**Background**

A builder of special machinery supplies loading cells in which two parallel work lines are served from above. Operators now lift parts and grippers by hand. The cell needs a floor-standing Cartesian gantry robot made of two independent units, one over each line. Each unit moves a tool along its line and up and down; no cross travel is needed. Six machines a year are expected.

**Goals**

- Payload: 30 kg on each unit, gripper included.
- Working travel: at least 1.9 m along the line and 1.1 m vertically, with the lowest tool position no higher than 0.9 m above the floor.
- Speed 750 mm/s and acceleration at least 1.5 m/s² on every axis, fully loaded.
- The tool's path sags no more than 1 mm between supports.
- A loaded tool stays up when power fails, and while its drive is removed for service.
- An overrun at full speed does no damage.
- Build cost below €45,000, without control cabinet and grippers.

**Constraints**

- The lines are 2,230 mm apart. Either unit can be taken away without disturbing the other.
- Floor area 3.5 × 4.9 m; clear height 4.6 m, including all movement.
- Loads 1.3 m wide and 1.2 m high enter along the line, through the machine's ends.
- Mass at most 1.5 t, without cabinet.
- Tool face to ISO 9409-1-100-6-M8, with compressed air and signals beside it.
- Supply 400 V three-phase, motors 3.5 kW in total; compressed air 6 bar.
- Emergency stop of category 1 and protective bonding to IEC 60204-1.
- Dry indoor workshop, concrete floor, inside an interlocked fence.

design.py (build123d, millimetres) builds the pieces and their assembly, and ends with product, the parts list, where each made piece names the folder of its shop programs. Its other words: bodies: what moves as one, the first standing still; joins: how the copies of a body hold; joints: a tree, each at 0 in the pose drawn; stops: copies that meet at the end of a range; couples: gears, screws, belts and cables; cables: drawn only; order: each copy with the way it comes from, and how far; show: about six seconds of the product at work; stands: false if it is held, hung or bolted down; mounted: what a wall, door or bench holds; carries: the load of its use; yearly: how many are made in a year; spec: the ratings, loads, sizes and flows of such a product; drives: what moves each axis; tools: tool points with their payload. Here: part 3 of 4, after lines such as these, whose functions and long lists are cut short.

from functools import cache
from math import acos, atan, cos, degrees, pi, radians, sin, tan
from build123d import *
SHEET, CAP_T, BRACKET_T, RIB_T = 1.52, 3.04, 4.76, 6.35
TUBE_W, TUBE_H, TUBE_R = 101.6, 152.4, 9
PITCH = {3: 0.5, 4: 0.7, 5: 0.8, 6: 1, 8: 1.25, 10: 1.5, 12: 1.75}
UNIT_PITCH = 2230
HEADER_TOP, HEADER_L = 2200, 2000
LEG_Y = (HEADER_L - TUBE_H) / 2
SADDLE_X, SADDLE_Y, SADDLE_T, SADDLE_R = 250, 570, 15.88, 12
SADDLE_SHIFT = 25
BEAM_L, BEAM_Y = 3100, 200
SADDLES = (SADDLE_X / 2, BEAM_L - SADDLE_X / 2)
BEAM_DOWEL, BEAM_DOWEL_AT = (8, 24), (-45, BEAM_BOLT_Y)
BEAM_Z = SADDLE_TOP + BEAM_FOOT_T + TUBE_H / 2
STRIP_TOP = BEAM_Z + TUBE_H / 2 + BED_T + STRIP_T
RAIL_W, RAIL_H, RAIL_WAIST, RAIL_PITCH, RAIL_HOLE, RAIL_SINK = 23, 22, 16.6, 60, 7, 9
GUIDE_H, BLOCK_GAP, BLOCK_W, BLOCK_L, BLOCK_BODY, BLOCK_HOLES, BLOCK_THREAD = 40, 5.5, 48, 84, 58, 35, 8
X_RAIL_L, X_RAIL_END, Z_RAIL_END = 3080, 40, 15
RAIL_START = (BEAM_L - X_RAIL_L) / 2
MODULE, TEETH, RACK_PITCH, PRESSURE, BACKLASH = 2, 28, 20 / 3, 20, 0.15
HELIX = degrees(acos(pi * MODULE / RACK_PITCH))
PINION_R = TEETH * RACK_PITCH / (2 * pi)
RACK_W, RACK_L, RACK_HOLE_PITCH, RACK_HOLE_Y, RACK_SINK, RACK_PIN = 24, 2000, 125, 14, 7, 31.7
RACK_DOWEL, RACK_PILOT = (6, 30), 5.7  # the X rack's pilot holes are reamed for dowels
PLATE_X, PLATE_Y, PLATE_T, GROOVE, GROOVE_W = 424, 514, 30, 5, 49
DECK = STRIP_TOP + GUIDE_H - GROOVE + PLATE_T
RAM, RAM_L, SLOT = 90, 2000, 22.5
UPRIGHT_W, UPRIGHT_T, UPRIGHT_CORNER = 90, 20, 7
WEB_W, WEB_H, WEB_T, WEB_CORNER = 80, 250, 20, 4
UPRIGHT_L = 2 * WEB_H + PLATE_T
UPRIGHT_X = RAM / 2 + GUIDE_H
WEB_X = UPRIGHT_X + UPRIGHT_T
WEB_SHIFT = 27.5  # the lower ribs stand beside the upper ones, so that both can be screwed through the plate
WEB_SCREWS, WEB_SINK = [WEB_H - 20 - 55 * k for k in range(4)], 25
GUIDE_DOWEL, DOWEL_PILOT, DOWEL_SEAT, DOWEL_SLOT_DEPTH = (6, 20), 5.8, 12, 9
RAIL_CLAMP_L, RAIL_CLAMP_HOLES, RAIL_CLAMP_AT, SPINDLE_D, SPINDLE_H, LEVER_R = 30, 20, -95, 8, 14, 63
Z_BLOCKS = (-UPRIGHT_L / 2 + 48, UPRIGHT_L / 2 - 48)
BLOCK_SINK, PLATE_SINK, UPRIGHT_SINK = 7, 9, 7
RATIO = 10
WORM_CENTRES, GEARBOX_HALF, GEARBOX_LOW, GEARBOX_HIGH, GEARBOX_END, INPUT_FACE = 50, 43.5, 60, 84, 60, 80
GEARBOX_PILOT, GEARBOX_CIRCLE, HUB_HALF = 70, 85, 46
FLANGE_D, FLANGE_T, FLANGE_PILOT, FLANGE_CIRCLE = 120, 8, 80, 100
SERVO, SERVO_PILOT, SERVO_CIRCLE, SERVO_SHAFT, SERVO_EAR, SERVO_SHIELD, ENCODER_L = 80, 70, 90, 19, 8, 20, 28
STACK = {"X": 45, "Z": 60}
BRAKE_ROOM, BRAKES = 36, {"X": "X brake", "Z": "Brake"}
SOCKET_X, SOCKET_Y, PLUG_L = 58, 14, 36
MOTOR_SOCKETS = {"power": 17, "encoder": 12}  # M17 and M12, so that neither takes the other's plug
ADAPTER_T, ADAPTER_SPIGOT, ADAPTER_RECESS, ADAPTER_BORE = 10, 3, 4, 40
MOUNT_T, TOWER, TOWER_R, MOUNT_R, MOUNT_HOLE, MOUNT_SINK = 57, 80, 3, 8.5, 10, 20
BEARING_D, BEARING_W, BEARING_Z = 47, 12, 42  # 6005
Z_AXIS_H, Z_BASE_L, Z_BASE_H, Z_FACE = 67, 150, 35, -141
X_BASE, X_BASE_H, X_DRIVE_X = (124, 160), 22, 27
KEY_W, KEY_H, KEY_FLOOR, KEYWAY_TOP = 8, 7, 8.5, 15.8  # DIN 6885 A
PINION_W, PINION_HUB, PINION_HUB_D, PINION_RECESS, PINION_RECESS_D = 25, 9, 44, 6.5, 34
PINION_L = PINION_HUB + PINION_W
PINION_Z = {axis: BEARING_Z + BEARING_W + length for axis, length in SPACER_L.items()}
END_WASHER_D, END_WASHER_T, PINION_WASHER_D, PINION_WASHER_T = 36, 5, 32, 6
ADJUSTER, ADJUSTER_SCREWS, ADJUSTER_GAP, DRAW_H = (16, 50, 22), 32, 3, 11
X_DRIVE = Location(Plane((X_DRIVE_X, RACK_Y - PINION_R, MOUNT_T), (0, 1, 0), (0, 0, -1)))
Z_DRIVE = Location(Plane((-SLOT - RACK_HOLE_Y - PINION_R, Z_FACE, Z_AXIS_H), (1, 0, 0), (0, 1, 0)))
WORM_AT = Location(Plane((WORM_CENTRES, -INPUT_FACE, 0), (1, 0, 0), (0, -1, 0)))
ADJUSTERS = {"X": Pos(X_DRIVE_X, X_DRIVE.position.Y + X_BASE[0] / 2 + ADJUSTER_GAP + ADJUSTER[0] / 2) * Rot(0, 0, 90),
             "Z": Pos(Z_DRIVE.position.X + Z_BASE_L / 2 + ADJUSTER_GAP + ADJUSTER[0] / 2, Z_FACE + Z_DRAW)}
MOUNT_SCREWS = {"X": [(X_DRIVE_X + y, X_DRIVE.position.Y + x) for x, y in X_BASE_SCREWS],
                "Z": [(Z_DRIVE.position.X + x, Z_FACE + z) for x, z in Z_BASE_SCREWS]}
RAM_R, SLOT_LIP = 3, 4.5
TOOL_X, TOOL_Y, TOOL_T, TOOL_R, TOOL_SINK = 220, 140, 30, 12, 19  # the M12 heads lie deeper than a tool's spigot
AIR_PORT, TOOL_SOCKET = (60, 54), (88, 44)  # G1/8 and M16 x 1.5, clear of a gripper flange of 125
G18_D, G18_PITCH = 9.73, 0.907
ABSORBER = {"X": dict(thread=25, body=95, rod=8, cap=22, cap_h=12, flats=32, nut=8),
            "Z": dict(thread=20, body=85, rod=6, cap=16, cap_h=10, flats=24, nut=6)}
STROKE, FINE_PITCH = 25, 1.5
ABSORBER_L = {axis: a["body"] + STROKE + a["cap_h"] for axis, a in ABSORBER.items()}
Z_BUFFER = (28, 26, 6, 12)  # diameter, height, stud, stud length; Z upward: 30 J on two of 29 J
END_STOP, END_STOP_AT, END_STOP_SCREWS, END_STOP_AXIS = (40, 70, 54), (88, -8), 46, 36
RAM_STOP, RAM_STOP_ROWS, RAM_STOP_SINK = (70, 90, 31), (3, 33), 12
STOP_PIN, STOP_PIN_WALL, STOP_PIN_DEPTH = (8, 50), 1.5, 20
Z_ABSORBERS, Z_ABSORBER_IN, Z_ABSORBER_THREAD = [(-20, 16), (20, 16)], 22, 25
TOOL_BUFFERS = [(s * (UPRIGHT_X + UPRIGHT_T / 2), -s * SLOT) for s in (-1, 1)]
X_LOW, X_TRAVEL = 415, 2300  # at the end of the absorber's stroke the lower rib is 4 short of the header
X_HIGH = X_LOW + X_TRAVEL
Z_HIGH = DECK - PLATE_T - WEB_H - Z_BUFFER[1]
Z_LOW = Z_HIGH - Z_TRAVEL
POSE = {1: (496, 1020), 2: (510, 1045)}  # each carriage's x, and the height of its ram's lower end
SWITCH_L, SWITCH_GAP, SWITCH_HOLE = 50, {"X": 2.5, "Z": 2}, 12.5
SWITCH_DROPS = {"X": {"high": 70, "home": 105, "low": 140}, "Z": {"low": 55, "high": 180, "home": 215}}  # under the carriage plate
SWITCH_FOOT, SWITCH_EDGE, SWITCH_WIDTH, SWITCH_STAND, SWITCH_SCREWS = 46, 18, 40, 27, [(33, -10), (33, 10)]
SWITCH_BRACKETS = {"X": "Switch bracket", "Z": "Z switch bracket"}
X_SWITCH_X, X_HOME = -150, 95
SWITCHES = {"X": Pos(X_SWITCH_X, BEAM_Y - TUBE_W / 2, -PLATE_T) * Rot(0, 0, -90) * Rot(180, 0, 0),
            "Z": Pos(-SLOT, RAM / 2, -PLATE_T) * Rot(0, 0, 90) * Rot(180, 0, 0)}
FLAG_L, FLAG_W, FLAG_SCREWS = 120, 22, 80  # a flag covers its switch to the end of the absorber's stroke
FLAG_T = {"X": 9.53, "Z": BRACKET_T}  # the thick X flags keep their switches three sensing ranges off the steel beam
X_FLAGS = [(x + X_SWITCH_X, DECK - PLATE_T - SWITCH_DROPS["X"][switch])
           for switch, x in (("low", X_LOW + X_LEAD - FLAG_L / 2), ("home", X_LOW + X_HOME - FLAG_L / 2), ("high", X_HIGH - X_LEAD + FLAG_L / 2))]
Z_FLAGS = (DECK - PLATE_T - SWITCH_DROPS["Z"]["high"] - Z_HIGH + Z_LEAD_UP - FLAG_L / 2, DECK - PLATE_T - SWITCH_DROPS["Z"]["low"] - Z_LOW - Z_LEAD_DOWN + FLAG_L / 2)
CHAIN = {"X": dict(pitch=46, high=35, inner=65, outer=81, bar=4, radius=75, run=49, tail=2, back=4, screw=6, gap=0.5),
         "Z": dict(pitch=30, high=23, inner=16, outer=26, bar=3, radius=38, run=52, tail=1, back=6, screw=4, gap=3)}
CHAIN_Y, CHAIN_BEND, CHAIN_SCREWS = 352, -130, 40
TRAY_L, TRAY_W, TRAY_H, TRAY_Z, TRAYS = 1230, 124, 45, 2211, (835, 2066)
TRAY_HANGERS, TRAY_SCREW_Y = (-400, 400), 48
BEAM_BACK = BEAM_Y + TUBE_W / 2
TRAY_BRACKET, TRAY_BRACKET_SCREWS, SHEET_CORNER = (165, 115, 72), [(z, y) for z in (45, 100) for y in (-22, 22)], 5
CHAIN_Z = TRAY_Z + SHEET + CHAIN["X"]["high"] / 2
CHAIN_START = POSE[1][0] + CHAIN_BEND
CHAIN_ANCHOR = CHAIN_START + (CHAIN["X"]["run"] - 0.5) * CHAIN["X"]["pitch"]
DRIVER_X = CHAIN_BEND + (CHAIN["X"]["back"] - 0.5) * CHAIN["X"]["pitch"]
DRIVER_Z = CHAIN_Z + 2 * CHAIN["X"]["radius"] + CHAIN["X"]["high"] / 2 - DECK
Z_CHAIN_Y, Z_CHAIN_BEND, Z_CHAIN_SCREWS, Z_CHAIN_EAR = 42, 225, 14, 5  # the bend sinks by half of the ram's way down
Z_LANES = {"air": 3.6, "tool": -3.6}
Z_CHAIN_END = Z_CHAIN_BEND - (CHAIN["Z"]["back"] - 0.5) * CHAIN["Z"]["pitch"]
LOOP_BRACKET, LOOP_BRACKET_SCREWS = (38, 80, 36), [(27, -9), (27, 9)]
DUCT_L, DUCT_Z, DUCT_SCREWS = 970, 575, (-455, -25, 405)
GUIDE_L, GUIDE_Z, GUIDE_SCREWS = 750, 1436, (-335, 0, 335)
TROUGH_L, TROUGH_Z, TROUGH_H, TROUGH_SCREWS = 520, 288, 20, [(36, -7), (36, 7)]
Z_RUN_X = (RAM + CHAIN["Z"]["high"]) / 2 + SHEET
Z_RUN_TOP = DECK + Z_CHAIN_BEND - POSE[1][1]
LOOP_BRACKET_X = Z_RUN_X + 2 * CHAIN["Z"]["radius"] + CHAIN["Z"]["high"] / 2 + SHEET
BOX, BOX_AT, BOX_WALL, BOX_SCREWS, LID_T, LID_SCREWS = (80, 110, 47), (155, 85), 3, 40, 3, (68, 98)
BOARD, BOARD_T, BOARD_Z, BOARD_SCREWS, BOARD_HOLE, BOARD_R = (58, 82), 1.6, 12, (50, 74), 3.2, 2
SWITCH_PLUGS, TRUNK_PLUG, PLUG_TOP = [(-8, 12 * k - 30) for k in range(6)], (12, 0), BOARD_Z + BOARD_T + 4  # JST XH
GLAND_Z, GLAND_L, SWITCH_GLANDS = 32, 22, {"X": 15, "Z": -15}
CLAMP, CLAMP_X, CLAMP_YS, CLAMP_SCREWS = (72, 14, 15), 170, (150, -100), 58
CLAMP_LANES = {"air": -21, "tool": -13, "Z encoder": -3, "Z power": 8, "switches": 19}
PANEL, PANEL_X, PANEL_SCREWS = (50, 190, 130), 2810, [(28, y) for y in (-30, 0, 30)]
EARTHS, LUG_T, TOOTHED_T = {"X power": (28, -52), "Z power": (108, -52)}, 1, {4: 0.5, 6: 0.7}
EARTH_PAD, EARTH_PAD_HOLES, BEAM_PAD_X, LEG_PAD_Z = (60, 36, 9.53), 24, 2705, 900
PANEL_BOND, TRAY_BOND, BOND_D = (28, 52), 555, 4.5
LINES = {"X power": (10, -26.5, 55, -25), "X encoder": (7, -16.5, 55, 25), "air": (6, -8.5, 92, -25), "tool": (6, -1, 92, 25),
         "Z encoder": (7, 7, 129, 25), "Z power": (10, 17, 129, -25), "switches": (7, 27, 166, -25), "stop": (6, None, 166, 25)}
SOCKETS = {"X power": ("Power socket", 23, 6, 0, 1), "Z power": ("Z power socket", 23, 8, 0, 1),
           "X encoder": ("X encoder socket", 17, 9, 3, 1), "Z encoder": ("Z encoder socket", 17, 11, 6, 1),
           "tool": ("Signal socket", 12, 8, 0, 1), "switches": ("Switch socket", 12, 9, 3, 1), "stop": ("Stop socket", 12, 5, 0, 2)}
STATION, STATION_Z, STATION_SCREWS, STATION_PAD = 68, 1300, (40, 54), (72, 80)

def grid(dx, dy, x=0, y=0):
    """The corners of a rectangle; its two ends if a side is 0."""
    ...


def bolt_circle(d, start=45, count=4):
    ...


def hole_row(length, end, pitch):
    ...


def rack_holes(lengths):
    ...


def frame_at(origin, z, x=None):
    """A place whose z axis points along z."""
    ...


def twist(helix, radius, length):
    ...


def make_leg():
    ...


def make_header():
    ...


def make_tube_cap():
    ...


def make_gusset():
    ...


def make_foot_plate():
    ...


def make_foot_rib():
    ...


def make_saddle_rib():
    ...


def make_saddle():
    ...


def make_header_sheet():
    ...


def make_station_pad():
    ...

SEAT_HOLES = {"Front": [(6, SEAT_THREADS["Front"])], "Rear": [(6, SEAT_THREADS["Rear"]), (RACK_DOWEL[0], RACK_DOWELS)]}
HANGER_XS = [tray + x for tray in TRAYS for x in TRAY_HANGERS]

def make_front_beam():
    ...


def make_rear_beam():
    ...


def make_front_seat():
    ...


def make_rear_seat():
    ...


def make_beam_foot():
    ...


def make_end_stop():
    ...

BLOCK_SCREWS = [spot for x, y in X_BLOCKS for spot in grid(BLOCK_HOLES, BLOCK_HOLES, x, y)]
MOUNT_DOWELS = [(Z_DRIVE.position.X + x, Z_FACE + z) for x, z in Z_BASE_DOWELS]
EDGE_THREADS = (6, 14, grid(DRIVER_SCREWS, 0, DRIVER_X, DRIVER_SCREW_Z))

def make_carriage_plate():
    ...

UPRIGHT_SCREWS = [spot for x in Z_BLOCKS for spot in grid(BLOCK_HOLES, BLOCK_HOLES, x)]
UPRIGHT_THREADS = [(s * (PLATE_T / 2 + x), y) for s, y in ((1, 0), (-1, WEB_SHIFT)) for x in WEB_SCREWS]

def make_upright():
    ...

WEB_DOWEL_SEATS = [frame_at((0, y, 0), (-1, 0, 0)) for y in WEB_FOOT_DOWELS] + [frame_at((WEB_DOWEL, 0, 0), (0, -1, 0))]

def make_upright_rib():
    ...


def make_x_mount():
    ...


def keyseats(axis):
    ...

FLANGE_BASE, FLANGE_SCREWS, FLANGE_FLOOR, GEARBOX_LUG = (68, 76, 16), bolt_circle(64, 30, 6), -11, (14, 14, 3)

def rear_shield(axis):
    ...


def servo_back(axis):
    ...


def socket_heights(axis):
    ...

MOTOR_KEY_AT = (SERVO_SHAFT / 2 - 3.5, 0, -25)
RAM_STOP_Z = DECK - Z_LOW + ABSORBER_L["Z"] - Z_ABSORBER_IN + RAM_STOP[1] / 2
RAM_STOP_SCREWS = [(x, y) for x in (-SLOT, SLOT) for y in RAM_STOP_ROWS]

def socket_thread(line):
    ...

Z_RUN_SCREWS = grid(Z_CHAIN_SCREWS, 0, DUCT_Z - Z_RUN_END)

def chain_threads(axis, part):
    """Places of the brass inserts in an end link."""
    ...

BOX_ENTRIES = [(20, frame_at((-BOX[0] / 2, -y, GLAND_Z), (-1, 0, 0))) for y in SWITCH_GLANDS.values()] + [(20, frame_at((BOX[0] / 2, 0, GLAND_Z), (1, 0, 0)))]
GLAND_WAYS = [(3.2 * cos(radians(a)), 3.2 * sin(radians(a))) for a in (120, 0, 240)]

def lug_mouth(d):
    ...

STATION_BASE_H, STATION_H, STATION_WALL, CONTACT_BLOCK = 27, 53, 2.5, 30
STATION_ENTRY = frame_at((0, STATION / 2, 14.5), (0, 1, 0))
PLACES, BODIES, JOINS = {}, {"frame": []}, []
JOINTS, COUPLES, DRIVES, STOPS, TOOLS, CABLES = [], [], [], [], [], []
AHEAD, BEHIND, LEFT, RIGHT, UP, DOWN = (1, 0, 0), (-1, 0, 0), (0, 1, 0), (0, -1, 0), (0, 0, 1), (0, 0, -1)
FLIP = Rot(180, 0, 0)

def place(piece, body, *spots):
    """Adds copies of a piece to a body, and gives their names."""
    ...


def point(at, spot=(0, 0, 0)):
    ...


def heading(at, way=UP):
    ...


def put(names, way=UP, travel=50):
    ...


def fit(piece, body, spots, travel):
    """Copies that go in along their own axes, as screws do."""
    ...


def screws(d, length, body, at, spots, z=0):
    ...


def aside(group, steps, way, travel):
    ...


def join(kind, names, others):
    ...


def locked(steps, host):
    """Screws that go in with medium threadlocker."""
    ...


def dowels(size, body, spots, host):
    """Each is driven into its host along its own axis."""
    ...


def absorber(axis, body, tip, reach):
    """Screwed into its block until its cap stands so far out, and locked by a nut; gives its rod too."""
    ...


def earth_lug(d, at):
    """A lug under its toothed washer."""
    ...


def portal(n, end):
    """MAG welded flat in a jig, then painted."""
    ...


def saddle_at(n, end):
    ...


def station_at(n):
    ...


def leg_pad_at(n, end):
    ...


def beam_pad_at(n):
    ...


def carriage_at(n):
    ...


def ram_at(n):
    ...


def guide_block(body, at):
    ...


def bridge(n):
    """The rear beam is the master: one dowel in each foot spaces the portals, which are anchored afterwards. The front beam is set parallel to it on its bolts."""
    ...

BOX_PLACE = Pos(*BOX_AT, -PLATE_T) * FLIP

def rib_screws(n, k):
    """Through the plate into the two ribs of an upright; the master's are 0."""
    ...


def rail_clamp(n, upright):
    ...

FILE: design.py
def carriage(n):
    """Built on the bench, then set on the X blocks. The master upright is dowelled; the other floats on the plate until the ram is in."""
    at, body = carriage_at(n), f"carriage {n}"
    plate, uprights = place("Carriage plate", body, at), []
    steps = put(plate) + dowels(GUIDE_DOWEL, body, [at * Pos(x, y, -DOWEL_SEAT) for x, y in MOUNT_DOWELS], plate)
    for k, side in enumerate((at, at * Rot(0, 0, 180))):
        for spot, way in ((frame_at((-WEB_X, SLOT + WEB_SHIFT, -PLATE_T), LEFT, DOWN), DOWN), (frame_at((-WEB_X, SLOT, 0), RIGHT, UP), UP)):
            rib = place("Upright rib", body, side * spot)
            if k:
                steps += put(rib, way)
            else:
                pins = dowels(GUIDE_DOWEL, body, [side * spot * seat * Pos(0, 0, -DOWEL_SEAT) for seat in WEB_DOWEL_SEATS], rib)
                steps += aside(f"{'upper' if way == UP else 'lower'} rib {n}", put(rib) + pins, way, 50)
    steps += rib_screws(n, 0)
    for k, side in enumerate((at, at * Rot(0, 0, 180))):
        upright, group = side * frame_at((-UPRIGHT_X, SLOT, -PLATE_T / 2), BEHIND, UP), f"upright {n}{'ab'[k]}"
        uprights += place("Upright", body, upright)
        parts = put(uprights[k:])
        for x in Z_BLOCKS:
            parts += put(guide_block(body, upright * Pos(x, 0, -GUIDE_H)), heading(upright, DOWN))
        parts += screws(6, 20, body, upright, UPRIGHT_SCREWS, UPRIGHT_T - UPRIGHT_SINK)
        steps += [{"group": group, "steps": parts}, {"put": ["@" + group], "path": [heading(upright, (0, 0, -DOWEL_SLOT_DEPTH)), [0, 0, UPRIGHT_L + 10]]}]
        steps += fit("Cap screw M8x70", body, [upright * Pos(x, y, UPRIGHT_T + WEB_W - WEB_SINK) for x, y in UPRIGHT_THREADS], 100)
    steps += rail_clamp(n, upright)
    for axis, switches in SWITCHES.items():
        stand, drops = at * switches * Pos(SWITCH_STAND, 0), SWITCH_DROPS[axis].values()
        steps += fit(SWITCH_BRACKETS[axis], body, [stand], 30) + screws(5, 16, body, stand, SWITCH_SCREWS, RIB_T)
        steps += fit("Proximity switch", body, [at * switches * frame_at((FLAG_T[axis] + SWITCH_GAP[axis], 0, z), AHEAD) for z in drops], 25)
        steps += fit("Switch nut", body, [stand * frame_at((x, 0, z), way) for x, way in ((0, BEHIND), (RIB_T, AHEAD)) for z in drops], 33)
    box = at * BOX_PLACE
    parts = put(place("Junction box", body, box))
    parts += fit("Switch gland", body, [box * entry for _, entry in BOX_ENTRIES[:2]], 8) + fit("Cable gland", body, [box * BOX_ENTRIES[2][1]], 8)
    steps += aside(f"junction box {n}", parts, DOWN, 260) + screws(5, 12, body, box, grid(0, BOX_SCREWS), BOX_WALL)
    steps += fit("Switch board", body, [box * Pos(0, 0, BOARD_Z)], 40) + screws(3, 8, body, box, grid(*BOARD_SCREWS), BOARD_Z + BOARD_T)
    steps += fit("Junction box lid", body, [box * Pos(0, 0, BOX[2])], 20) + screws(4, 10, body, box, grid(*LID_SCREWS), BOX[2] + LID_T)
    return uprights, aside(body, steps, UP, 320) + screws(6, 25, body, at, BLOCK_SCREWS, -BLOCK_SINK)


def slot_at(turn, offset):
    """A slot of the ram: x runs down it from the top, z out of the face. At turn 0 the face looks toward -y."""
    return Rot(0, 0, turn) * frame_at((offset, -RAM / 2, RAM_L), RIGHT, DOWN)


def hammer_nuts(d, body, slot, spots):
    return put(place(f"Hammer nut M{d}", body, *[slot * Pos(x, 0, -SLOT_LIP) for x in sorted(spots, reverse=True)]), UP, RAM_L + 10)


def ram(n):
    """Built on the bench, then drawn up through the Z blocks on two eye bolts, as the roof is too low to lower it in; its stop follows.
    It sets the floating upright, and the rail clamp holds it until its drive is in mesh."""
    at, body = ram_at(n), f"ram {n}"
    steps = put(place("Ram", body, at))
    for turn in (-90, 90):
        slot, holes = at * slot_at(turn, -SLOT), hole_row(RAM_L, Z_RAIL_END, RAIL_PITCH)
        steps += hammer_nuts(6, body, slot, holes) + fit("Z rail", body, [slot], 30) + screws(6, 25, body, slot, [(x, 0) for x in holes], RAIL_H - RAIL_SINK)
    slot, holes = at * slot_at(0, -SLOT), rack_holes([RACK_L])
    rack = place("Z rack", body, slot * Pos(0, -RACK_HOLE_Y))
    steps += hammer_nuts(6, body, slot, holes) + put(rack, RIGHT) + screws(6, 30, body, slot, [(x, 0) for x in holes], RACK_W - RACK_SINK)
    back = at * slot_at(180, SLOT)
    flag_screws = [x for z in Z_FLAGS for x, _ in grid(FLAG_SCREWS, 0, RAM_L - z)]
    steps += hammer_nuts(4, body, back, flag_screws) + fit("Switch flag", body, [back * Pos(RAM_L - z, 0) for z in Z_FLAGS], 20)
    steps += fit("Countersunk screw M4x16", body, [back * Pos(x, 0, BRACKET_T) for x in flag_screws], 18)
    for offset in (-SLOT, SLOT):
        steps += hammer_nuts(8, body, at * slot_at(180, offset), [RAM_L - RAM_STOP_Z - y for y in RAM_STOP_ROWS])
    seat, reach = at * slot_at(180, 0) * Pos(RAM_L - RAM_STOP_Z, 0) * Rot(0, 0, 90), ABSORBER_L["Z"] - Z_ABSORBER_IN
    stop = place("Ram stop", body, seat)
    last = put(stop, LEFT) + screws(8, 30, body, seat, RAM_STOP_SCREWS, RAM_STOP[2] - RAM_STOP_SINK)
    pins = fit("Spring pin 8x50", body, [seat * Pos(0, y, RAM_STOP[2]) * Rot(0, 0, 90) for y in RAM_STOP_ROWS], STOP_PIN[1] + 2)
    join("press", pins[0]["put"], stop)
    last += pins
    for x, z in Z_ABSORBERS:
        rod, more = absorber("Z", body, seat * frame_at((x, -RAM_STOP[1] / 2 - reach, z), RIGHT), reach)
        last += more
    steps += hammer_nuts(5, body, guide_at(n, DUCT_Z), [x for x, _ in Z_RUN_SCREWS]) + hammer_nuts(4, body, guide_at(n, DUCT_Z), DUCT_SCREWS)
    guide = guide_at(n, GUIDE_Z)
    steps += hammer_nuts(4, body, guide, GUIDE_SCREWS) + fit("Chain guide", body, [guide], 30) + screws(4, 12, body, guide, [(x, 0) for x in GUIDE_SCREWS], SHEET)
    return rack[0], rod, aside(body, steps, DOWN, POSE[n][1] + RAM_L - Z_HIGH) + rib_screws(n, 1) + last


def guide_at(n, height):
    return ram_at(n) * slot_at(90, SLOT) * Pos(RAM_L - height, 0)


def gearbox(body, wheel, rotor, at, turn):
    """A worm gearbox whose wheel stands at this turn; gives its worm, its wheel and all its parts."""
    worm_at, sides = at * WORM_AT, (at, at * FLIP)
    gears = place("Worm", rotor, worm_at * Rot(0, 0, RATIO * turn)) + place("Worm wheel", wheel, at * Rot(0, 0, turn))
    parts = place("Gearbox housing", body, at) + gears + place("Wheel hub", wheel, at * Rot(0, 0, turn))
    parts += place("Gearbox bearing cap", body, *sides) + place("Gearbox input flange", body, worm_at) + place("Gearbox end cap", body, worm_at)
    parts += place("Wheel bearing", body, *[side * Pos(0, 0, 18) for side in sides]) + place("Wheel seal", body, *[side * Pos(0, 0, 38) for side in sides])
    parts += place("Worm front bearing", body, worm_at * Pos(0, 0, -37)) + place("Worm rear bearing", body, worm_at * Pos(0, 0, -132))
    parts += place("Worm seal", body, worm_at * Pos(0, 0, -17)) + place("Gearbox oil plug", body, at * frame_at((-53, 0, 0), BEHIND))
    return gears, parts + place("Gearbox screw", body, *[worm_at * Pos(x, y, FLANGE_FLOOR) for x, y in FLANGE_SCREWS])


def servo(axis, body, rotor, at, turn):
    """A servo motor whose rotor stands at this turn; its stator and rotor come first."""
    spun, back = at * Rot(0, 0, turn), Pos(0, 0, servo_back(axis))
    parts = place(f"{axis} servo stator", body, at) + place(f"{axis} servo rotor", rotor, spun) + place(f"{axis} servo key", rotor, spun * frame_at(MOTOR_KEY_AT, AHEAD, UP))
    parts += place(f"{axis} servo flange", body, at) + place(f"{axis} servo housing", body, at) + place(f"{axis} servo winding", body, at)
    parts += place(f"{axis} servo front bearing", body, at * Pos(0, 0, 3)) + place(f"{axis} servo rear bearing", body, at * Pos(0, 0, rear_shield(axis)))
    parts += place(f"{axis} encoder cover", body, at * back) + place(f"{axis} encoder board", body, at * back) + place(f"{axis} encoder disc", rotor, spun * back)
    brake, name = Pos(0, 0, servo_back(axis) - BRAKE_ROOM), BRAKES[axis]
    parts += place(f"{name} disc", rotor, spun * brake * Pos(0, 0, 0.1)) + place(f"{name} armature", body, at * brake * Pos(0, 0, 7))
    return parts + place(f"{name} magnet", body, at * brake * Pos(0, 0, 13)) + place(f"{name} coil", body, at * brake * Pos(0, 0, 14))


def drive(n, axis, rack, along):
    """One drive, built on its mount; its pinion stands so far along the rack."""
    joint, body = f"{axis.lower()}{n}", f"carriage {n}"
    wheel, rotor = f"{joint} pinion", f"{joint} rotor"
    at = carriage_at(n) * (X_DRIVE if axis == "X" else Z_DRIVE)
    mesh = DECK + MOUNT_T - STRIP_TOP - RACK_W / 2 if axis == "X" else -Z_FACE - (RAM + RACK_W) / 2
    turn = (twist(HELIX, PINION_R, mesh - PINION_Z[axis] - PINION_HUB) - degrees(along / PINION_R)) % (360 / TEETH)
    spun, middle = at * Rot(0, 0, turn), at * Pos(0, 0, -GEARBOX_HALF)
    out, back, flange = heading(at), heading(at, DOWN), middle * WORM_AT
    keys = [spun * frame_at((KEY_FLOOR, 0, z), AHEAD, UP) for z, _ in keyseats(axis)]
    mount, shaft = place(f"{axis} mount", body, at), place(f"{axis} shaft", wheel, spun)
    inner, outer = place("Bearing inner ring", wheel, at * Pos(0, 0, BEARING_Z)), place("Bearing outer ring", body, at * Pos(0, 0, BEARING_Z))
    join("press", inner, shaft)
    steps = put(mount) + aside(f"{joint} shaft", put(shaft) + put(inner + outer, out, 80) + fit("Wheel key", wheel, keys[:1], 10), back, 130)
    steps += fit(f"{axis} spacer", wheel, [at * Pos(0, 0, BEARING_Z + BEARING_W)], 65) + fit("Pinion key", wheel, keys[1:], 10)
    pinion, floor = place("Pinion", wheel, spun * Pos(0, 0, PINION_Z[axis])), PINION_Z[axis] + PINION_L - PINION_RECESS
    steps += put(pinion, out, 35) + fit("Pinion washer", wheel, [at * Pos(0, 0, floor)], 10)
    steps += locked(fit("Countersunk screw M6x20", wheel, [at * Pos(0, 0, floor + PINION_WASHER_T)], 22), shaft)
    gears, parts = gearbox(body, wheel, rotor, middle, turn)
    steps += put(parts, back, 100) + fit("Cap screw M8x50", body, [at * Pos(x, y, MOUNT_T - MOUNT_SINK) for x, y in bolt_circle(GEARBOX_CIRCLE)], 72)
    hub_end = middle * FLIP * Pos(0, 0, HUB_HALF)
    steps += fit("Shaft washer", wheel, [hub_end], 10) + locked(screws(10, 25, wheel, hub_end, [(0, 0)], END_WASHER_T), shaft)
    steps += fit("Motor adapter", body, [flange], 10) + screws(6, 25, body, flange, bolt_circle(FLANGE_CIRCLE, 0), ADAPTER_T)
    for x, y in bolt_circle(FLANGE_CIRCLE, 0):
        nut = place("Nut M6", body, flange * Pos(x, y, -FLANGE_T) * FLIP)
        steps += [{"put": nut, "path": [heading(flange, (0, 0, -7.5)), heading(flange, (70, 0, 0) if y > 1 else (0, -70, 0))]}]
    motor_at = flange * Pos(0, 0, ADAPTER_T)
    motor = servo(axis, body, rotor, motor_at, RATIO * turn)
    steps += put(motor, heading(flange), 45) + screws(6, 16, body, motor_at, bolt_circle(SERVO_CIRCLE), SERVO_EAR)
    steps += fit("Motor plug", body, [plug_at(n, axis, "power")], 10) + fit("Encoder plug", body, [plug_at(n, axis, "encoder")], 10)

    adjuster = carriage_at(n) * ADJUSTERS[axis]
    order = fit("Mesh adjuster", body, [adjuster], 30) + screws(6, 35, body, adjuster, grid(0, ADJUSTER_SCREWS), ADJUSTER[2])
    order += [{"group": f"{joint} drive", "steps": steps}, {"put": [f"@{joint} drive"], "path": [heading(at, (-5, 0, 0)), [0, 0, 700]]}]
    base = X_BASE_H if axis == "X" else Z_BASE_H
    order += fit("Washer M8", body, [carriage_at(n) * Pos(x, y, base) for x, y in MOUNT_SCREWS[axis]], 20)
    order += screws(8, 35 if axis == "X" else 50, body, carriage_at(n), MOUNT_SCREWS[axis], base + 1.6)
    order += locked(screws(6, 30, body, adjuster * frame_at((ADJUSTER[0] / 2, 0, DRAW_H), AHEAD), [(0, 0)]), mount)  # draws the pinion into mesh; then the mount is tightened

    JOINTS.extend([{"name": wheel, "type": "hinge", "on": body, "moves": wheel, "at": point(middle), "axis": out},
                   {"name": rotor, "type": "hinge", "on": body, "moves": rotor, "at": point(flange), "axis": heading(flange)}])
    COUPLES.extend([{"follows": wheel, "drive": joint, "ratio": -degrees(1 / PINION_R), "between": [pinion[0], rack]},
                    {"follows": rotor, "drive": wheel, "ratio": RATIO, "between": gears, "unit": True}])
    DRIVES.append({"joint": joint, "by": motor[:2], **RATINGS[axis]})
    return order


# 2.4 and 3.2 N m through 10:1 at 85% on a pinion of 29.7 mm radius; the gearbox's 72 N m limits the peak on Z
# That peak is for upward force; downward, the Z drive is set to no more than its rated 910 N, to spare the absorbers
# With the payload, X (170 kg with its drive) takes 425 N at 2.5 m/s2 and Z (105 kg) 915 N at 2 m/s2
# Each brake holds 1,510 N without the worm's friction; the loaded ram weighs 706 N
RATINGS = {"X": {"rated": 680, "peak": 2000, "speed": 750, "brake": True}, "Z": {"rated": 910, "peak": 2400, "speed": 750, "brake": True}}
PAYLOAD = 30


def plug_at(n, axis, kind):
    motor = carriage_at(n) * (X_DRIVE if axis == "X" else Z_DRIVE) * Pos(0, 0, -GEARBOX_HALF) * WORM_AT * Pos(0, 0, ADAPTER_T)
    return motor * Pos(SOCKET_X, SOCKET_Y if kind == "power" else -SOCKET_Y, socket_heights(axis)[kind]) * FLIP


def panel_at(n):
    return frame_at((PANEL_X, (n - 1) * UNIT_PITCH + BEAM_BACK, BEAM_Z), LEFT, BEHIND)


def socket_at(n, line):
    _, _, out, high = LINES[line]
    return panel_at(n) * frame_at((0, high, out), BEHIND)


def earth_at(n, line):
    out, high = EARTHS[line]
    return panel_at(n) * frame_at((BRACKET_T, high, out), AHEAD, UP)


def bond_lugs(n):
    """The M6 lugs, in the order of their straps: connector plate to beam, beam to tray, tray to tray."""
    out, high = PANEL_BOND
    lugs = [panel_at(n) * frame_at((BRACKET_T, high, out), AHEAD, RIGHT)]
    lugs += [beam_pad_at(n) * Pos(s * EARTH_PAD_HOLES / 2, 0, EARTH_PAD[2]) * Rot(0, 0, turn) for s, turn in ((1, 0), (-1, 90))]
    return lugs + [frame_at((TRAYS[k] + s * TRAY_BOND, (n - 1) * UNIT_PITCH + CHAIN_Y - TRAY_SCREW_Y, TRAY_Z), DOWN, (s, 0, 0)) for k, s in ((1, 1), (1, -1), (0, 1))]

def earthing(n):
    steps, lugs = [], bond_lugs(n)
    for d, at in [(4, earth_at(n, line)) for line in EARTHS] + [(6, at) for at in lugs[:3]]:
        steps += earth_lug(d, at) + screws(d, d + 4, "frame", at, [(0, 0)], LUG_T + TOOTHED_T[d])
    for at in lugs[3:]:
        steps += screws(6, 12, "frame", at * FLIP, [(0, 0)], SHEET) + earth_lug(6, at) + fit("Nut M6", "frame", [at * Pos(0, 0, LUG_T + TOOTHED_T[6])], 12)
    for end in (0, 1):  # terminals for the site's earth
        at = leg_pad_at(n, end) * Pos(EARTH_PAD_HOLES / 2, 0, EARTH_PAD[2])
        steps += fit("Toothed washer M6", "frame", [at], 10) + fit("Washer M6", "frame", [at * Pos(0, 0, TOOTHED_T[6])], 10) + screws(6, 10, "frame", at, [(0, 0)], TOOTHED_T[6] + 1.6)
    return steps


def services(n):
    """Trays, chains and their guides, the connector plate, the earthing and the stop button"""
    unit, at, body = Pos(0, (n - 1) * UNIT_PITCH), carriage_at(n), f"carriage {n}"
    hangers = [unit * Pos(x, BEAM_BACK, TRAY_Z - BRACKET_T) * Rot(0, 0, 90) for x in HANGER_XS]
    steps = put(place("Tray bracket", "frame", *hangers), LEFT)
    steps += fit("Cap screw M4x10", "frame", [hanger * frame_at((BRACKET_T, y, z), AHEAD) for hanger in hangers for z, y in TRAY_BRACKET_SCREWS], 12)
    steps += fit("Chain tray", "frame", [unit * Pos(x, CHAIN_Y, TRAY_Z) for x in TRAYS], 120)
    steps += screws(4, 8, "frame", unit, [spot for x in HANGER_XS for spot in grid(0, 2 * TRAY_SCREW_Y, x, CHAIN_Y)], TRAY_Z + SHEET)
    run, loop = unit * frame_at((CHAIN_START, CHAIN_Y, CHAIN_Z), RIGHT), at * frame_at((CHAIN_BEND, CHAIN_Y, CHAIN_Z - DECK), RIGHT)
    steps += put(place("X chain run", "frame", run) + place("X chain loop", body, loop), UP, 250)
    steps += fit("Cap screw M6x10", "frame", [run * thread * Pos(0, 0, SHEET) for thread in chain_threads("X", "run")], 12)
    driver = at * Pos(DRIVER_X, PLATE_Y / 2, DRIVER_Z) * Rot(0, 0, 90)
    steps += put(place("Chain driver", body, driver), LEFT, 150)
    steps += fit("Cap screw M6x16", body, [at * frame_at((x, PLATE_Y / 2 + BRACKET_T, z), LEFT) for x, z in EDGE_THREADS[2]], 20)
    steps += fit("Cap screw M6x12", body, [loop * thread * Pos(0, 0, BRACKET_T) for thread in chain_threads("X", "loop")], 14)

    run, loop = ram_at(n) * frame_at((Z_RUN_X, Z_CHAIN_Y, Z_RUN_TOP), RIGHT, DOWN), at * frame_at((Z_RUN_X, Z_CHAIN_Y, Z_CHAIN_BEND), RIGHT, DOWN)
    steps += [{"put": place("Z chain run", f"ram {n}", run) + place("Z chain loop", body, loop), "path": [[8, 0, 0], [0, 0, RAM_L]]}]
    duct = guide_at(n, DUCT_Z)
    steps += put(place("Chain duct", f"ram {n}", duct), LEFT) + screws(4, 12, f"ram {n}", duct, [(x, 0) for x in DUCT_SCREWS], SHEET)
    steps += screws(5, 16, f"ram {n}", duct, Z_RUN_SCREWS, SHEET + Z_CHAIN_EAR)
    bracket = at * Pos(LOOP_BRACKET_X, Z_CHAIN_Y)
    parts = put(place("Loop bracket", body, bracket)) + fit("Chain trough", body, [bracket * frame_at((0, 0, TROUGH_Z), BEHIND, UP)], 30)
    parts += screws(4, 8, body, bracket * frame_at((0, 0, 0), BEHIND, UP), TROUGH_SCREWS, SHEET)
    steps += aside(f"trough {n}", parts, AHEAD, 30) + screws(5, 12, body, bracket, LOOP_BRACKET_SCREWS, BRACKET_T)
    steps += fit("Cap screw M4x12", body, [loop * thread * Pos(0, 0, SHEET + BRACKET_T) for thread in chain_threads("Z", "loop")], 14)
    for y in CLAMP_YS:
        steps += fit("Cable clamp", body, [at * Pos(CLAMP_X, y)], 30) + screws(5, 25, body, at, grid(CLAMP_SCREWS, 0, CLAMP_X, y), CLAMP[2])

    steps += fit("Connector plate", "frame", [panel_at(n)], 30) + screws(4, 10, "frame", panel_at(n), PANEL_SCREWS, BRACKET_T)
    steps += earthing(n)
    for line in LINES:
        steps += fit("Air bulkhead" if line == "air" else SOCKETS[line][0], "frame", [socket_at(n, line)], 14)
        steps += fit(f"Socket nut M{socket_thread(line)}", "frame", [socket_at(n, line) * Pos(0, 0, -BRACKET_T) * FLIP], 12)
    station = station_at(n)
    steps += fit("Stop station base", "frame", [station], 20) + screws(4, 8, "frame", station, grid(*STATION_SCREWS), STATION_WALL)
    steps += fit("Cable gland", "frame", [station * STATION_ENTRY], 8)
    steps += put(place("Stop station lid", "frame", station) + place("Stop button", "frame", station), AHEAD, 30)
    clips = place("Cable clip", "frame", *clips_at(n))
    join("glue", clips[:2], [f"Leg-{4 * n}"])  # self-adhesive
    join("glue", clips[2:], [f"Header-{2 * n}"])
    return steps + put(clips, AHEAD, 20)


def clips_at(n):
    """The stop button's cable climbs the leg and follows the header; x is the way that it runs."""
    face, y = SADDLES[1] + SADDLE_SHIFT + TUBE_W / 2, (n - 1) * UNIT_PITCH
    return [frame_at((face, y + LEG_Y, z), AHEAD, UP) for z in (1550, 2000)] + [frame_at((face, y + v, HEADER_TOP - TUBE_H / 2), AHEAD, RIGHT) for v in (800, 560)]


def wiring(n):
    unit, at, body = Pos(0, (n - 1) * UNIT_PITCH), carriage_at(n), f"carriage {n}"

    def via(spot, way, frame=at, on=body):
        return [on, point(frame, spot), heading(frame, way)]

    def lay(d, finish, through):
        CABLES.append({"d": d, "finish": finish, "through": through})

    radius, low = CHAIN["X"]["radius"], CHAIN_Z - DECK
    for line, (d, lane, _, _) in LINES.items():
        way = [via((0, 0, -12), DOWN, socket_at(n, line), "frame")]
        if line == "stop":
            way += [via((PANEL_X - 60, 450, BEAM_Z + 10), LEFT, unit, "frame"), via((PANEL_X, 480, HEADER_TOP + 60), (1, 0, -0.5), unit, "frame"),
                    via((SADDLES[1] + 50, 480, HEADER_TOP + 10), AHEAD, unit, "frame"), via((SADDLES[1] + 95, 485, HEADER_TOP - 30), DOWN, unit, "frame")]
            way += [via((0, 0, 5.5), BEHIND, clip, "frame") for clip in reversed(clips_at(n))]
            way += [via((0, 0, z), DOWN, station_at(n) * STATION_ENTRY, "frame") for z in (GLAND_L + 10, -7)]
            lay(d, "yellow rubber", way + [via((0, 0, STATION_H - CONTACT_BLOCK), (0, -1, 0.6), station_at(n), "frame")])
            continue
        y, high = CHAIN_Y + lane, low + 2 * radius
        way += [via((CHAIN_ANCHOR + 30, y, CHAIN_Z), BEHIND, unit, "frame"), via((CHAIN_BEND, y, low), BEHIND),
                via((CHAIN_BEND - radius, y, low + radius), UP), via((CHAIN_BEND, y, high), AHEAD), via((DRIVER_X + 35, y, high), AHEAD)]
        if line[0] == "X":
            plug = plug_at(n, "X", line[2:])
            z = plug.position.Z - DECK
            way += [via((125 - lane / 2, y - 10, (high + z) / 2), UP), via((50, 290, z), (-1, -0.3, 0)), via((0, 0, PLUG_L + 2), DOWN, plug), via((0, 0, PLUG_L - 8), DOWN, plug)]
        else:
            x, z = CLAMP_X + CLAMP_LANES[line], d / 2
            way += [via((x, 262, z + 6), RIGHT)] + [via((x, CLAMP_YS[0] + v, z), RIGHT) for v in (10, -10)]
            if line == "switches":
                gland = BOX_PLACE * BOX_ENTRIES[2][1]
                way += [via((222, 104, z), (1, -0.2, 0)), via((255, 92, -30), (0, -0.2, -1)), via((0, 0, GLAND_L + 3), DOWN, at * gland), via((0, 0, -6), DOWN, at * gland)]
                way += [via((*TRUNK_PLUG, PLUG_TOP), (-0.6, 0, -1), at * BOX_PLACE)]
            elif line[0] == "Z":
                plug = plug_at(n, "Z", line[2:])
                v = plug.position.Y - unit.position.Y
                way += [via((x + 27, 65, z), RIGHT), via((x + 27, -35, z), RIGHT)] + [via((x, CLAMP_YS[1] + u, z), RIGHT) for u in (10, -10)]
                way += [via((110, v, 25), (-1, 0, 0.6)), via((62, v, 130), (-0.1, 0, 1)), via((0, 0, PLUG_L + 2), DOWN, plug), via((0, 0, PLUG_L - 8), DOWN, plug)]
            else:
                v, r, tool = Z_CHAIN_Y + Z_LANES[line], CHAIN["Z"]["radius"], f"ram {n}"
                way += [via((Z_RUN_X + 2 * r + (line == "tool") * 8, v + 45, z), RIGHT), via((Z_RUN_X + 2 * r, v, Z_CHAIN_END - 18), UP), via((Z_RUN_X + 2 * r, v, Z_CHAIN_BEND), UP),
                        via((Z_RUN_X + r, v, Z_CHAIN_BEND + r), BEHIND), via((Z_RUN_X, v, Z_CHAIN_BEND), DOWN), via((Z_RUN_X, v, 85), DOWN, ram_at(n), tool)]
                way += [via((*AIR_PORT, h), DOWN, ram_at(n), tool) for h in (22, 3)] if line == "air" else [via((*TOOL_SOCKET, h), DOWN, ram_at(n), tool) for h in (GLAND_L + 2, 12 - TOOL_T)]
        lay(d, "orange rubber" if "power" in line else "#2e8b57 plastic" if "encoder" in line else "blue plastic" if line == "air" else "grey plastic", way)
    for axis, (_, entry), plugs in zip(SWITCHES, BOX_ENTRIES, (SWITCH_PLUGS[:3], SWITCH_PLUGS[3:])):
        switches, gland = at * SWITCHES[axis], at * BOX_PLACE * entry
        for (switch, drop), (u, v) in zip(SWITCH_DROPS[axis].items(), GLAND_WAYS):
            z, plug = -PLATE_T - drop, plugs[("low", "home", "high").index(switch)]
            way = [via((FLAG_T[axis] + SWITCH_GAP[axis] + SWITCH_L, 0, drop), AHEAD, switches)]
            way += [via((X_SWITCH_X + 19, 69, z), AHEAD), via((-40, 129, z), AHEAD), via((20, 129, z), AHEAD)] if axis == "X" else [via((-2, 121, z), AHEAD)]
            way += [via((u, v, h), DOWN, gland) for h in (GLAND_L + 3, -6)]
            lay(4, "black rubber", way + [via((*plug, PLUG_TOP), (0.3, 0, -1), at * BOX_PLACE)])
    for line in EARTHS:
        lug = earth_at(n, line)
        loop = [via((28, -9.5, 21.5), (0.35, 1, 0), lug, "frame"), via((31, 0, 12.5), DOWN, lug, "frame"), via(lug_mouth(4), BEHIND, lug, "frame")]
        lay(2.5, "green plastic", [via((-7, 0, -12), DOWN, socket_at(n, line), "frame"), *loop])
    lugs, under_tray = bond_lugs(n), via((BEAM_PAD_X - 15, BEAM_BACK + 35, TRAY_Z - 8), (-0.3, 1, -0.1), unit, "frame")
    for first, between, second in zip(lugs[::2], ([], [under_tray], []), lugs[1::2]):
        lay(BOND_D, "green plastic", [via(lug_mouth(6), AHEAD, first, "frame"), *between, via(lug_mouth(6), BEHIND, second, "frame")])


def unit(n):
    at, body, tool = carriage_at(n), f"carriage {n}", f"ram {n}"
    travel = {"x": (X_LOW - POSE[n][0], X_HIGH - POSE[n][0]), "z": (round(Z_LOW - POSE[n][1], 2), round(Z_HIGH - POSE[n][1], 2))}
    JOINTS.extend([{"name": f"x{n}", "type": "slide", "on": "frame", "moves": body, "at": point(at, (0, 0, STRIP_TOP + RAIL_H / 2 - DECK)), "axis": AHEAD, "range": travel["x"]},
                   {"name": f"z{n}", "type": "slide", "on": body, "moves": tool, "at": point(at), "axis": UP, "range": travel["z"]}])
    steps = portal(n, 0) + portal(n, 1)
    x_rack, more = bridge(n)
    steps += more
    flags = [frame_at((x, (n - 1) * UNIT_PITCH + BEAM_Y - TUBE_W / 2, z), RIGHT) for x, z in X_FLAGS]
    steps += fit("X switch flag", "frame", flags, 20)
    steps += fit("Countersunk screw M4x16", "frame", [flag * Pos(x, y, FLAG_T["X"]) for flag in flags for x, y in grid(FLAG_SCREWS, 0)], 18)
    x_rods = []
    for end, tip in enumerate((X_LOW - WEB_X, X_HIGH + WEB_X)):
        seat, out = saddle_at(n, end) * Pos(*END_STOP_AT, SADDLE_T), abs(tip - SADDLES[end]) - END_STOP_AT[0]
        steps += fit("End stop", "frame", [seat], 30) + fit("Washer M10", "frame", [seat * Pos(x, y, END_STOP[2]) for x, y in grid(0, END_STOP_SCREWS)], 10)
        rod, more = absorber("X", "frame", seat * frame_at((out, 0, END_STOP_AXIS), AHEAD), out - END_STOP[0] / 2)
        steps += screws(10, 70, "frame", seat, grid(0, END_STOP_SCREWS), END_STOP[2] + 2) + more
        x_rods.append(rod)
    uprights, more = carriage(n)
    steps += more + drive(n, "X", x_rack, POSE[n][0] + X_DRIVE_X - RAIL_START)
    z_rack, z_rod, more = ram(n)
    steps += more + drive(n, "Z", z_rack, POSE[n][1] + RAM_L - DECK - Z_AXIS_H)
    face = ram_at(n) * Pos(0, 0, -TOOL_T)
    plate = place("Tool plate", tool, face)
    parts = put(plate) + fit("Air fitting", tool, [ram_at(n) * Pos(AIR_PORT)], 8) + fit("Signal socket", tool, [face * Pos(TOOL_SOCKET) * FLIP], 14)
    parts += fit("Tool gland", tool, [ram_at(n) * Pos(TOOL_SOCKET)], 8)
    for spot in TOOL_BUFFERS:
        buffer = place("Z buffer", tool, ram_at(n) * Pos(spot))
        parts += put(place("Z buffer stud", tool, ram_at(n) * Pos(spot)) + buffer, UP, 16)
    steps += aside(f"tool plate {n}", parts, DOWN, 30) + screws(12, 35, tool, face * FLIP, grid(2 * SLOT, 2 * SLOT), -TOOL_SINK)
    STOPS.extend([{"joint": f"x{n}", "at": travel["x"][end], "between": [uprights[end], x_rods[end]]} for end in (0, 1)])
    STOPS.extend([{"joint": f"z{n}", "at": travel["z"][0], "between": [z_rod, f"Carriage plate-{n}"]}, {"joint": f"z{n}", "at": travel["z"][1], "between": [buffer[0], uprights[1]]}])
    TOOLS.append({"on": plate[0], "at": point(face), "payload_kg": PAYLOAD})
    wiring(n)
    return steps + services(n)


ORDER = unit(1) + unit(2)


# ================================================================ list of pieces
def made(name, material, finish, *threads):
    return {name: {"folder": name.lower().replace(" ", "_"), "material": material, "finish": finish, **({"threads": list(threads)} if threads else {})}}


def bought(sold_as, material, finish, grams, *threads):
    return {"bought": sold_as, "material": material, "finish": finish, "grams": grams, **({"threads": list(threads)} if threads else {})}


def thread(male, d, at, length, pitch=None):
    """A thread that runs down from a place."""
    return {"male": male, "d": d, "pitch": pitch or PITCH[d], "from": point(at), "to": point(at, (0, 0, -length))}


def servo_pieces(axis, sold_as):
    return {f"{axis} servo flange": bought(sold_as, "aluminium", "aluminium", 260),
            f"{axis} servo housing": bought(sold_as, "aluminium", "black paint", 750 if axis == "X" else 800, thread(True, MOTOR_SOCKETS["power"], Pos(SOCKET_X, SOCKET_Y, socket_heights(axis)["power"]), 8, 1)),
            f"{axis} servo stator": bought(sold_as, "electrical steel", "grey steel", round(14.6 * STACK[axis])),
            f"{axis} servo winding": bought(sold_as, "copper", "copper", 320 if axis == "X" else 360),
            f"{axis} servo rotor": bought(sold_as, "steel", "bright steel", 715 if axis == "X" else 920),
            f"{axis} servo key": bought(sold_as, "steel C45", "bright steel", 7),
            f"{axis} servo front bearing": bought(sold_as, "bearing steel", "bright steel", 106),
            f"{axis} servo rear bearing": bought(sold_as, "bearing steel", "bright steel", 45),
            f"{axis} encoder cover": bought(sold_as, "aluminium", "black paint", 200, thread(True, MOTOR_SOCKETS["encoder"], Pos(SOCKET_X, -SOCKET_Y, 3), 8, 1)),
            f"{axis} encoder board": bought(sold_as, "FR4", "green plastic", 14),
            f"{axis} encoder disc": bought(sold_as, "aluminium", "chrome", 5),
            f"{BRAKES[axis]} disc": bought(sold_as, "aluminium", "dark grey", 50),
            f"{BRAKES[axis]} armature": bought(sold_as, "steel", "bright steel", 160),
            f"{BRAKES[axis]} magnet": bought(sold_as, "steel", "zinc steel", 365),
            f"{BRAKES[axis]} coil": bought(sold_as, "copper", "copper", 110)}


def absorber_pieces(axis, joules, grams):
    a = ABSORBER[axis]
    size = f"M{a['thread']} x {FINE_PITCH}"
    sold_as = f"self-compensating hydraulic shock absorber {size}, stroke {STROKE}, {joules} J"
    return {f"{axis} absorber": bought(sold_as, "steel", "blackened steel", grams[0], thread(True, a["thread"], Pos(0, 0, a["body"] - ABSORBER_L[axis]), a["body"], FINE_PITCH)),
            f"{axis} absorber rod": bought(sold_as, "hardened steel", "chrome", grams[1]),
            f"{axis} absorber nut": bought(f"locknut {size}, steel", "steel", "blackened steel", grams[2], thread(False, a["thread"], Pos(0, 0, a["nut"]), a["nut"], FINE_PITCH))}


STEEL, C45, ALLOY, GALVANISED = "mild steel S235", "steel C45", "aluminium 6061-T6", "galvanised steel DX51D"
GREY, BLUE = "#454b57 paint", "#1f43ad paint"
BLOCK = "linear guide block size 25, four rows, 26.5 kN"
RAIL_CLAMP = "manual clamping element for profile rail 25, self-locking screw brake, 1200 N"
GEARBOX = "worm gearbox size 50, 10:1, hollow output 25, input IEC 80 B14, 72 N m"
X_SERVO = "AC servo motor 400 V 750 W, 2.4 N m, 3000 rpm, flange 80, multi-turn absolute encoder, PTC thermal protector, spring brake 4.5 N m"
Z_SERVO = "AC servo motor 400 V 1000 W, 3.2 N m, 3000 rpm, flange 80, multi-turn absolute encoder, PTC thermal protector, spring brake 4.5 N m"
X_CHAIN, Z_CHAIN = "energy chain 65 x 25, R75, with end links and strain reliefs", "energy chain 16 x 17, R38, with end links and strain reliefs"
Z_BUMPER = "elastomer profile damper 28 x 26, stroke 12, 29 J, stud M6"
STOP_STATION = "mushroom emergency stop in its box, 2 NC, 24 V 3 A"
CAP_SCREWS = [(3, 8), (4, 8), (4, 10), (4, 12), (5, 12), (5, 16), (5, 25), (6, 10), (6, 12), (6, 16), (6, 20), (6, 25), (6, 30), (6, 35),
              (8, 30), (8, 35), (8, 45), (8, 50), (8, 70), (10, 25), (10, 30), (10, 70), (12, 35)]

PIECES = {
    **made("Leg", STEEL, GREY), **made("Header", STEEL, GREY), **made("Tube cap", STEEL, GREY), **made("Gusset", STEEL, GREY),
    **made("Foot plate", STEEL, GREY), **made("Foot rib", STEEL, GREY), **made("Saddle", STEEL, GREY), **made("Saddle rib", STEEL, GREY),
    **made("Header sheet", STEEL, GREY), **made("Station pad", STEEL, GREY),
    **made("Front beam", STEEL, GREY), **made("Rear beam", STEEL, GREY), **made("Beam foot", STEEL, GREY),
    **made("Front seat", STEEL, "ground steel"), **made("Rear seat", STEEL, "ground steel"), **made("End stop", ALLOY, "aluminium"),
    **made("Carriage plate", ALLOY, "aluminium"), **made("Upright", ALLOY, "aluminium"), **made("Upright rib", ALLOY, "aluminium"),
    **made("X mount", ALLOY, "aluminium"), **made("Z mount", ALLOY, "aluminium"), **made("Mesh adjuster", ALLOY, "aluminium"), **made("Motor adapter", ALLOY, "aluminium"),
    **made("X shaft", C45, "bright steel"), **made("Z shaft", C45, "bright steel"), **made("X spacer", C45, "blackened steel"), **made("Z spacer", C45, "blackened steel"),
    **made("Pinion", C45, "steel"), **made("Pinion washer", C45, "blackened steel"), **made("Shaft washer", C45, "blackened steel"),
    **made("Ram", "aluminium 6063-T6", "aluminium"), **made("Tool plate", ALLOY, "aluminium"), **made("Ram stop", ALLOY, "aluminium"),
    **made("Switch flag", STEEL, "zinc steel"), **made("Switch bracket", STEEL, "zinc steel"), **made("Tray bracket", STEEL, "zinc steel"),
    **made("Chain driver", STEEL, "zinc steel"), **made("Loop bracket", STEEL, "zinc steel"), **made("Connector plate", STEEL, "zinc steel"),
    **made("Chain tray", GALVANISED, "zinc steel"), **made("Cable clamp", "PA12", "black plastic"), **made("Switch board", "FR4", "green plastic"),
    **made("Chain duct", GALVANISED, "zinc steel"), **made("Chain guide", GALVANISED, "zinc steel"), **made("Chain trough", GALVANISED, "zinc steel"),
    **made("Z switch bracket", STEEL, "zinc steel"), **made("Earth pad", STEEL, "bright steel"), **made("Seat packer", STEEL, GREY),
    **made("X switch flag", STEEL, "zinc steel"),
    **{f"{which} seat bed": bought("steel-filled epoxy grout for machine beds", "resin", "dark grey", 700) for which in SEAT_HOLES},
    "X rail": bought("profile rail 25, 3080 long", "bearing steel", "ground steel", 9900),
    "Z rail": bought("profile rail 25, 2000 long", "bearing steel", "ground steel", 6420),
    "Guide block": bought(BLOCK, "bearing steel", "blackened steel", 470, *[thread(False, 6, Pos(x, y, GUIDE_H), BLOCK_THREAD) for x, y in grid(BLOCK_HOLES, BLOCK_HOLES)]),
    "Ball return": bought(BLOCK, "acetal", "#1c7a4e plastic", 34),
    "Block wiper": bought(BLOCK, "rubber NBR", "black rubber", 16),
    "X rack": bought("helical rack module 2, 24 x 24, matched lengths 2000 + 1080, induction hardened", "hardened steel C45", "steel", 12630),
    "Z rack": bought("helical rack module 2, 24 x 24 x 2000, induction hardened", "hardened steel C45", "steel", 8200),
    "Gearbox housing": bought(GEARBOX, "aluminium", BLUE, 1200, *[thread(False, 8, Pos(x, y, GEARBOX_HALF - 2), 13) for x, y in bolt_circle(GEARBOX_CIRCLE)]),
    "Gearbox bearing cap": bought(GEARBOX, "aluminium", "aluminium", 30),
    "Gearbox input flange": bought(GEARBOX, "aluminium", BLUE, 210),
    "Gearbox end cap": bought(GEARBOX, "steel", "black", 20),
    "Gearbox oil plug": bought(GEARBOX, "steel", "zinc steel", 7),
    "Gearbox screw": bought(GEARBOX, "steel", "zinc steel", 6),
    "Worm": bought(GEARBOX, "hardened steel", "ground steel", 445),
    "Worm wheel": bought(GEARBOX, "bronze", "bronze", 300),
    "Wheel hub": bought(GEARBOX, "cast iron", "blackened steel", 740),
    "Wheel bearing": bought(GEARBOX, "bearing steel", "bright steel", 190),
    "Worm front bearing": bought(GEARBOX, "bearing steel", "bright steel", 116),
    "Worm rear bearing": bought(GEARBOX, "bearing steel", "bright steel", 106),
    "Wheel seal": bought(GEARBOX, "rubber NBR", "black rubber", 16),
    "Worm seal": bought(GEARBOX, "rubber NBR", "black rubber", 10),
    **servo_pieces("X", X_SERVO), **servo_pieces("Z", Z_SERVO),
    "Motor plug": bought("circular cable plug M17, keyed, 630 V 14 A", "zinc", "nickel", 45, thread(False, 17, Pos(0, 0, 8), 8, 1)),
    "Encoder plug": bought("circular cable plug M12 A, 12 pins, 30 V 1.5 A", "zinc", "nickel", 22, thread(False, 12, Pos(0, 0, 8), 8, 1)),
    "Bearing inner ring": {"bought": "BEARING 6005"},
    "Bearing outer ring": {"bought": "BEARING 6005"},
    "Wheel key": bought("parallel key DIN6885 A 8 x 7 x 50, steel C45", C45, "bright steel", 21),
    "Pinion key": bought("parallel key DIN6885 A 8 x 7 x 20, steel C45", C45, "bright steel", 8),
    **absorber_pieces("X", 100, (270, 55, 24)), **absorber_pieces("Z", 50, (150, 25, 8)),
    "Z buffer": bought(Z_BUMPER, "TPE", "black rubber", 9),
    "Z buffer stud": bought(Z_BUMPER, "steel", "zinc steel", 6, thread(True, Z_BUFFER[2], Pos(), Z_BUFFER[3])),
    "Rail clamp": bought(RAIL_CLAMP, "steel", "nickel", 250, *[thread(False, 6, Pos(x, y, GUIDE_H), BLOCK_THREAD) for x, y in grid(RAIL_CLAMP_HOLES, RAIL_CLAMP_HOLES)]),
    "Rail clamp lever": bought(RAIL_CLAMP, "zinc", "black paint", 75),
    "X chain run": bought(X_CHAIN, "PA6-GF30", "black plastic", 2000, *[thread(False, 6, at, 8) for at in chain_threads("X", "run")]),
    "X chain loop": bought(X_CHAIN, "PA6-GF30", "black plastic", 340, *[thread(False, 6, at, 8) for at in chain_threads("X", "loop")]),
    "Z chain run": bought(Z_CHAIN, "PA6-GF30", "black plastic", 500),
    "Z chain loop": bought(Z_CHAIN, "PA6-GF30", "black plastic", 90, *[thread(False, 4, at, 6) for at in chain_threads("Z", "loop")]),
    "Proximity switch": bought("inductive proximity sensor M12, 4 mm, PNP, normally closed, 24 V", "brass", "nickel", 25, thread(True, 12, Pos(0, 0, SWITCH_L - 6), SWITCH_L - 7, 1)),
    "Switch nut": bought("sensor nut M12 x 1, 17 across flats", "brass", "nickel", 4, thread(False, 12, Pos(0, 0, 4), 4, 1)),
    "Junction box": bought("die-cast junction box 110 x 80 x 47, three M20 entries", "aluminium", "grey paint", 225, *[thread(False, d, at, 6, 1.5) for d, at in BOX_ENTRIES],
                           *[thread(False, 3, Pos(x, y, BOARD_Z), 8) for x, y in grid(*BOARD_SCREWS)], *[thread(False, 4, Pos(x, y, BOX[2]), 10) for x, y in grid(*LID_SCREWS)]),
    "Junction box lid": bought("clear lid with gasket for junction box 110 x 80", "PC", "clear", 31),
    "Switch gland": bought("cable gland M20 x 1.5, seal for 3 x 4 mm", "PA6", "grey plastic", 10, thread(True, 20, Pos(), 6, 1.5)),
    "Cable gland": bought("cable gland M20 x 1.5, seal for 5 to 7 mm", "PA6", "grey plastic", 10, thread(True, 20, Pos(), 6, 1.5)),
    "Tool gland": bought("cable gland M16 x 1.5, seal for 4 to 6 mm", "PA6", "grey plastic", 7, thread(True, 16, Pos(), 6, 1.5)),
    **{SOCKETS[line][0]: bought("circular panel connector " + kind, material, "nickel", grams, thread(True, socket_thread(line), Pos(), 12, 1.5))
       for line, kind, material, grams in (("X power", "M23, 6 pins, 630 V 28 A, moulded on its cable", "zinc", 60),
                                           ("Z power", "M23, 8 pins, 630 V 28 A, moulded on its cable", "zinc", 60),
                                           ("X encoder", "M17, 12 pins, 60 V 3 A", "zinc", 32),
                                           ("Z encoder", "M17, 17 pins, 60 V 3 A", "zinc", 32),
                                           ("tool", "M12 A, 8 pins, 30 V 2 A", "brass", 21),
                                           ("switches", "M12 A, 12 pins, 30 V 1.5 A", "brass", 21),
                                           ("stop", "M12 B, 5 pins, 60 V 4 A", "brass", 21))},
    "Air bulkhead": bought("push-in bulkhead union M16 x 1.5, 6 mm tube, 10 bar", "brass", "nickel", 30, thread(True, 16, Pos(), 12, 1.5)),
    "Air fitting": bought("push-in fitting G1/8, 6 mm tube, 10 bar", "brass", "nickel", 14, thread(True, G18_D, Pos(), 6, G18_PITCH)),
    "Socket nut M16": bought("locknut M16 x 1.5", "brass", "nickel", 3, thread(False, 16, Pos(0, 0, 4), 4, 1.5)),
    "Socket nut M20": bought("locknut M20 x 1.5", "brass", "nickel", 5, thread(False, 20, Pos(0, 0, 4), 4, 1.5)),
    "Earth lug": bought("crimp ring terminal M4, 1.5-2.5 mm2", "copper", "tin", 2),
    "Earth lug M6": bought("crimp ring terminal M6, 4-6 mm2", "copper", "tin", 4),
    "Toothed washer": bought("toothed lock washer DIN6797 A 4.3", "spring steel", "zinc steel", 0.1),
    "Toothed washer M6": bought("toothed lock washer DIN6797 A 6.4", "spring steel", "zinc steel", 0.3),
    "Stop station base": bought(STOP_STATION, "ABS", "grey plastic", 40, thread(False, 20, STATION_ENTRY, 6, 1.5)),
    "Stop station lid": bought(STOP_STATION, "ABS", "yellow plastic", 40),
    "Stop button": bought(STOP_STATION, "PA6", "red plastic", 59),
    "Cable clip": bought("self-adhesive cable clip 25 x 25, 6 mm cable", "PA6", "black plastic", 2),
    **{f"Hammer nut M{d}": bought(f"hammer nut for profile 45, slot 10, M{d}, steel", "mild steel", "zinc steel", 8, thread(False, d, Pos(0, 0, 2.5), 8.5)) for d in (4, 5, 6, 8)},
    **{f"Cap screw M{d}x{length}": {"bought": f"ISO4762 M{d}x{length}", "finish": "blackened steel"} for d, length in CAP_SCREWS},
    **{f"Countersunk screw M{d}x{length}": {"bought": f"ISO10642 M{d}x{length}", "finish": "blackened steel"} for d, length in ((4, 16), (6, 20))},
    **{f"Dowel {d}x{length}": bought(f"dowel pin ISO8735 {d} m6 x {length}, hardened", "hardened steel", "ground steel", round(0.0056 * d * d * length)) for d, length in (BEAM_DOWEL, RACK_DOWEL, GUIDE_DOWEL)},
    "Spring pin 8x50": bought("slotted spring pin ISO 8752 8 x 50, heavy duty, 42.76 kN", "spring steel", "oiled spring steel", 11),
    "Washer M6": {"bought": "ISO7089 M6"},
    "Washer M8": {"bought": "ISO7089 M8"},
    "Washer M10": {"bought": "ISO7089 M10"},
    "Nut M6": {"bought": "ISO7040 M6"},
}

if __name__ == "__main__":
    assembly = Compound(children=[
        *[at * make_leg() for at in PLACES["Leg"]],  # Leg
        *[at * make_header() for at in PLACES["Header"]],  # Header
        *[at * make_tube_cap() for at in PLACES["Tube cap"]],  # Tube cap
        *[at * make_gusset() for at in PLACES["Gusset"]],  # Gusset
        *[at * make_foot_plate() for at in PLACES["Foot plate"]],  # Foot plate
        *[at * make_foot_rib() for at in PLACES["Foot rib"]],  # Foot rib
        *[at * make_saddle() for at in PLACES["Saddle"]],  # Saddle
        *[at * make_saddle_rib() for at in PLACES["Saddle rib"]],  # Saddle rib
        *[at * make_header_sheet() for at in PLACES["Header sheet"]],  # Header sheet
        *[at * make_station_pad() for at in PLACES["Station pad"]],  # Station pad
        *[at * make_front_beam() for at in PLACES["Front beam"]],  # Front beam
        *[at * make_rear_beam() for at in PLACES["Rear beam"]],  # Rear beam
        *[at * make_beam_foot() for at in PLACES["Beam foot"]],  # Beam foot
        *[at * make_front_seat() for at in PLACES["Front seat"]],  # Front seat
        *[at * make_rear_seat() for at in PLACES["Rear seat"]],  # Rear seat
        *[at * make_end_stop() for at in PLACES["End stop"]],  # End stop
        *[at * make_carriage_plate() for at in PLACES["Carriage plate"]],  # Carriage plate
        *[at * make_upright() for at in PLACES["Upright"]],  # Upright
        *[at * make_upright_rib() for at in PLACES["Upright rib"]],  # Upright rib
        *[at * make_x_mount() for at in PLACES["X mount"]],  # X mount
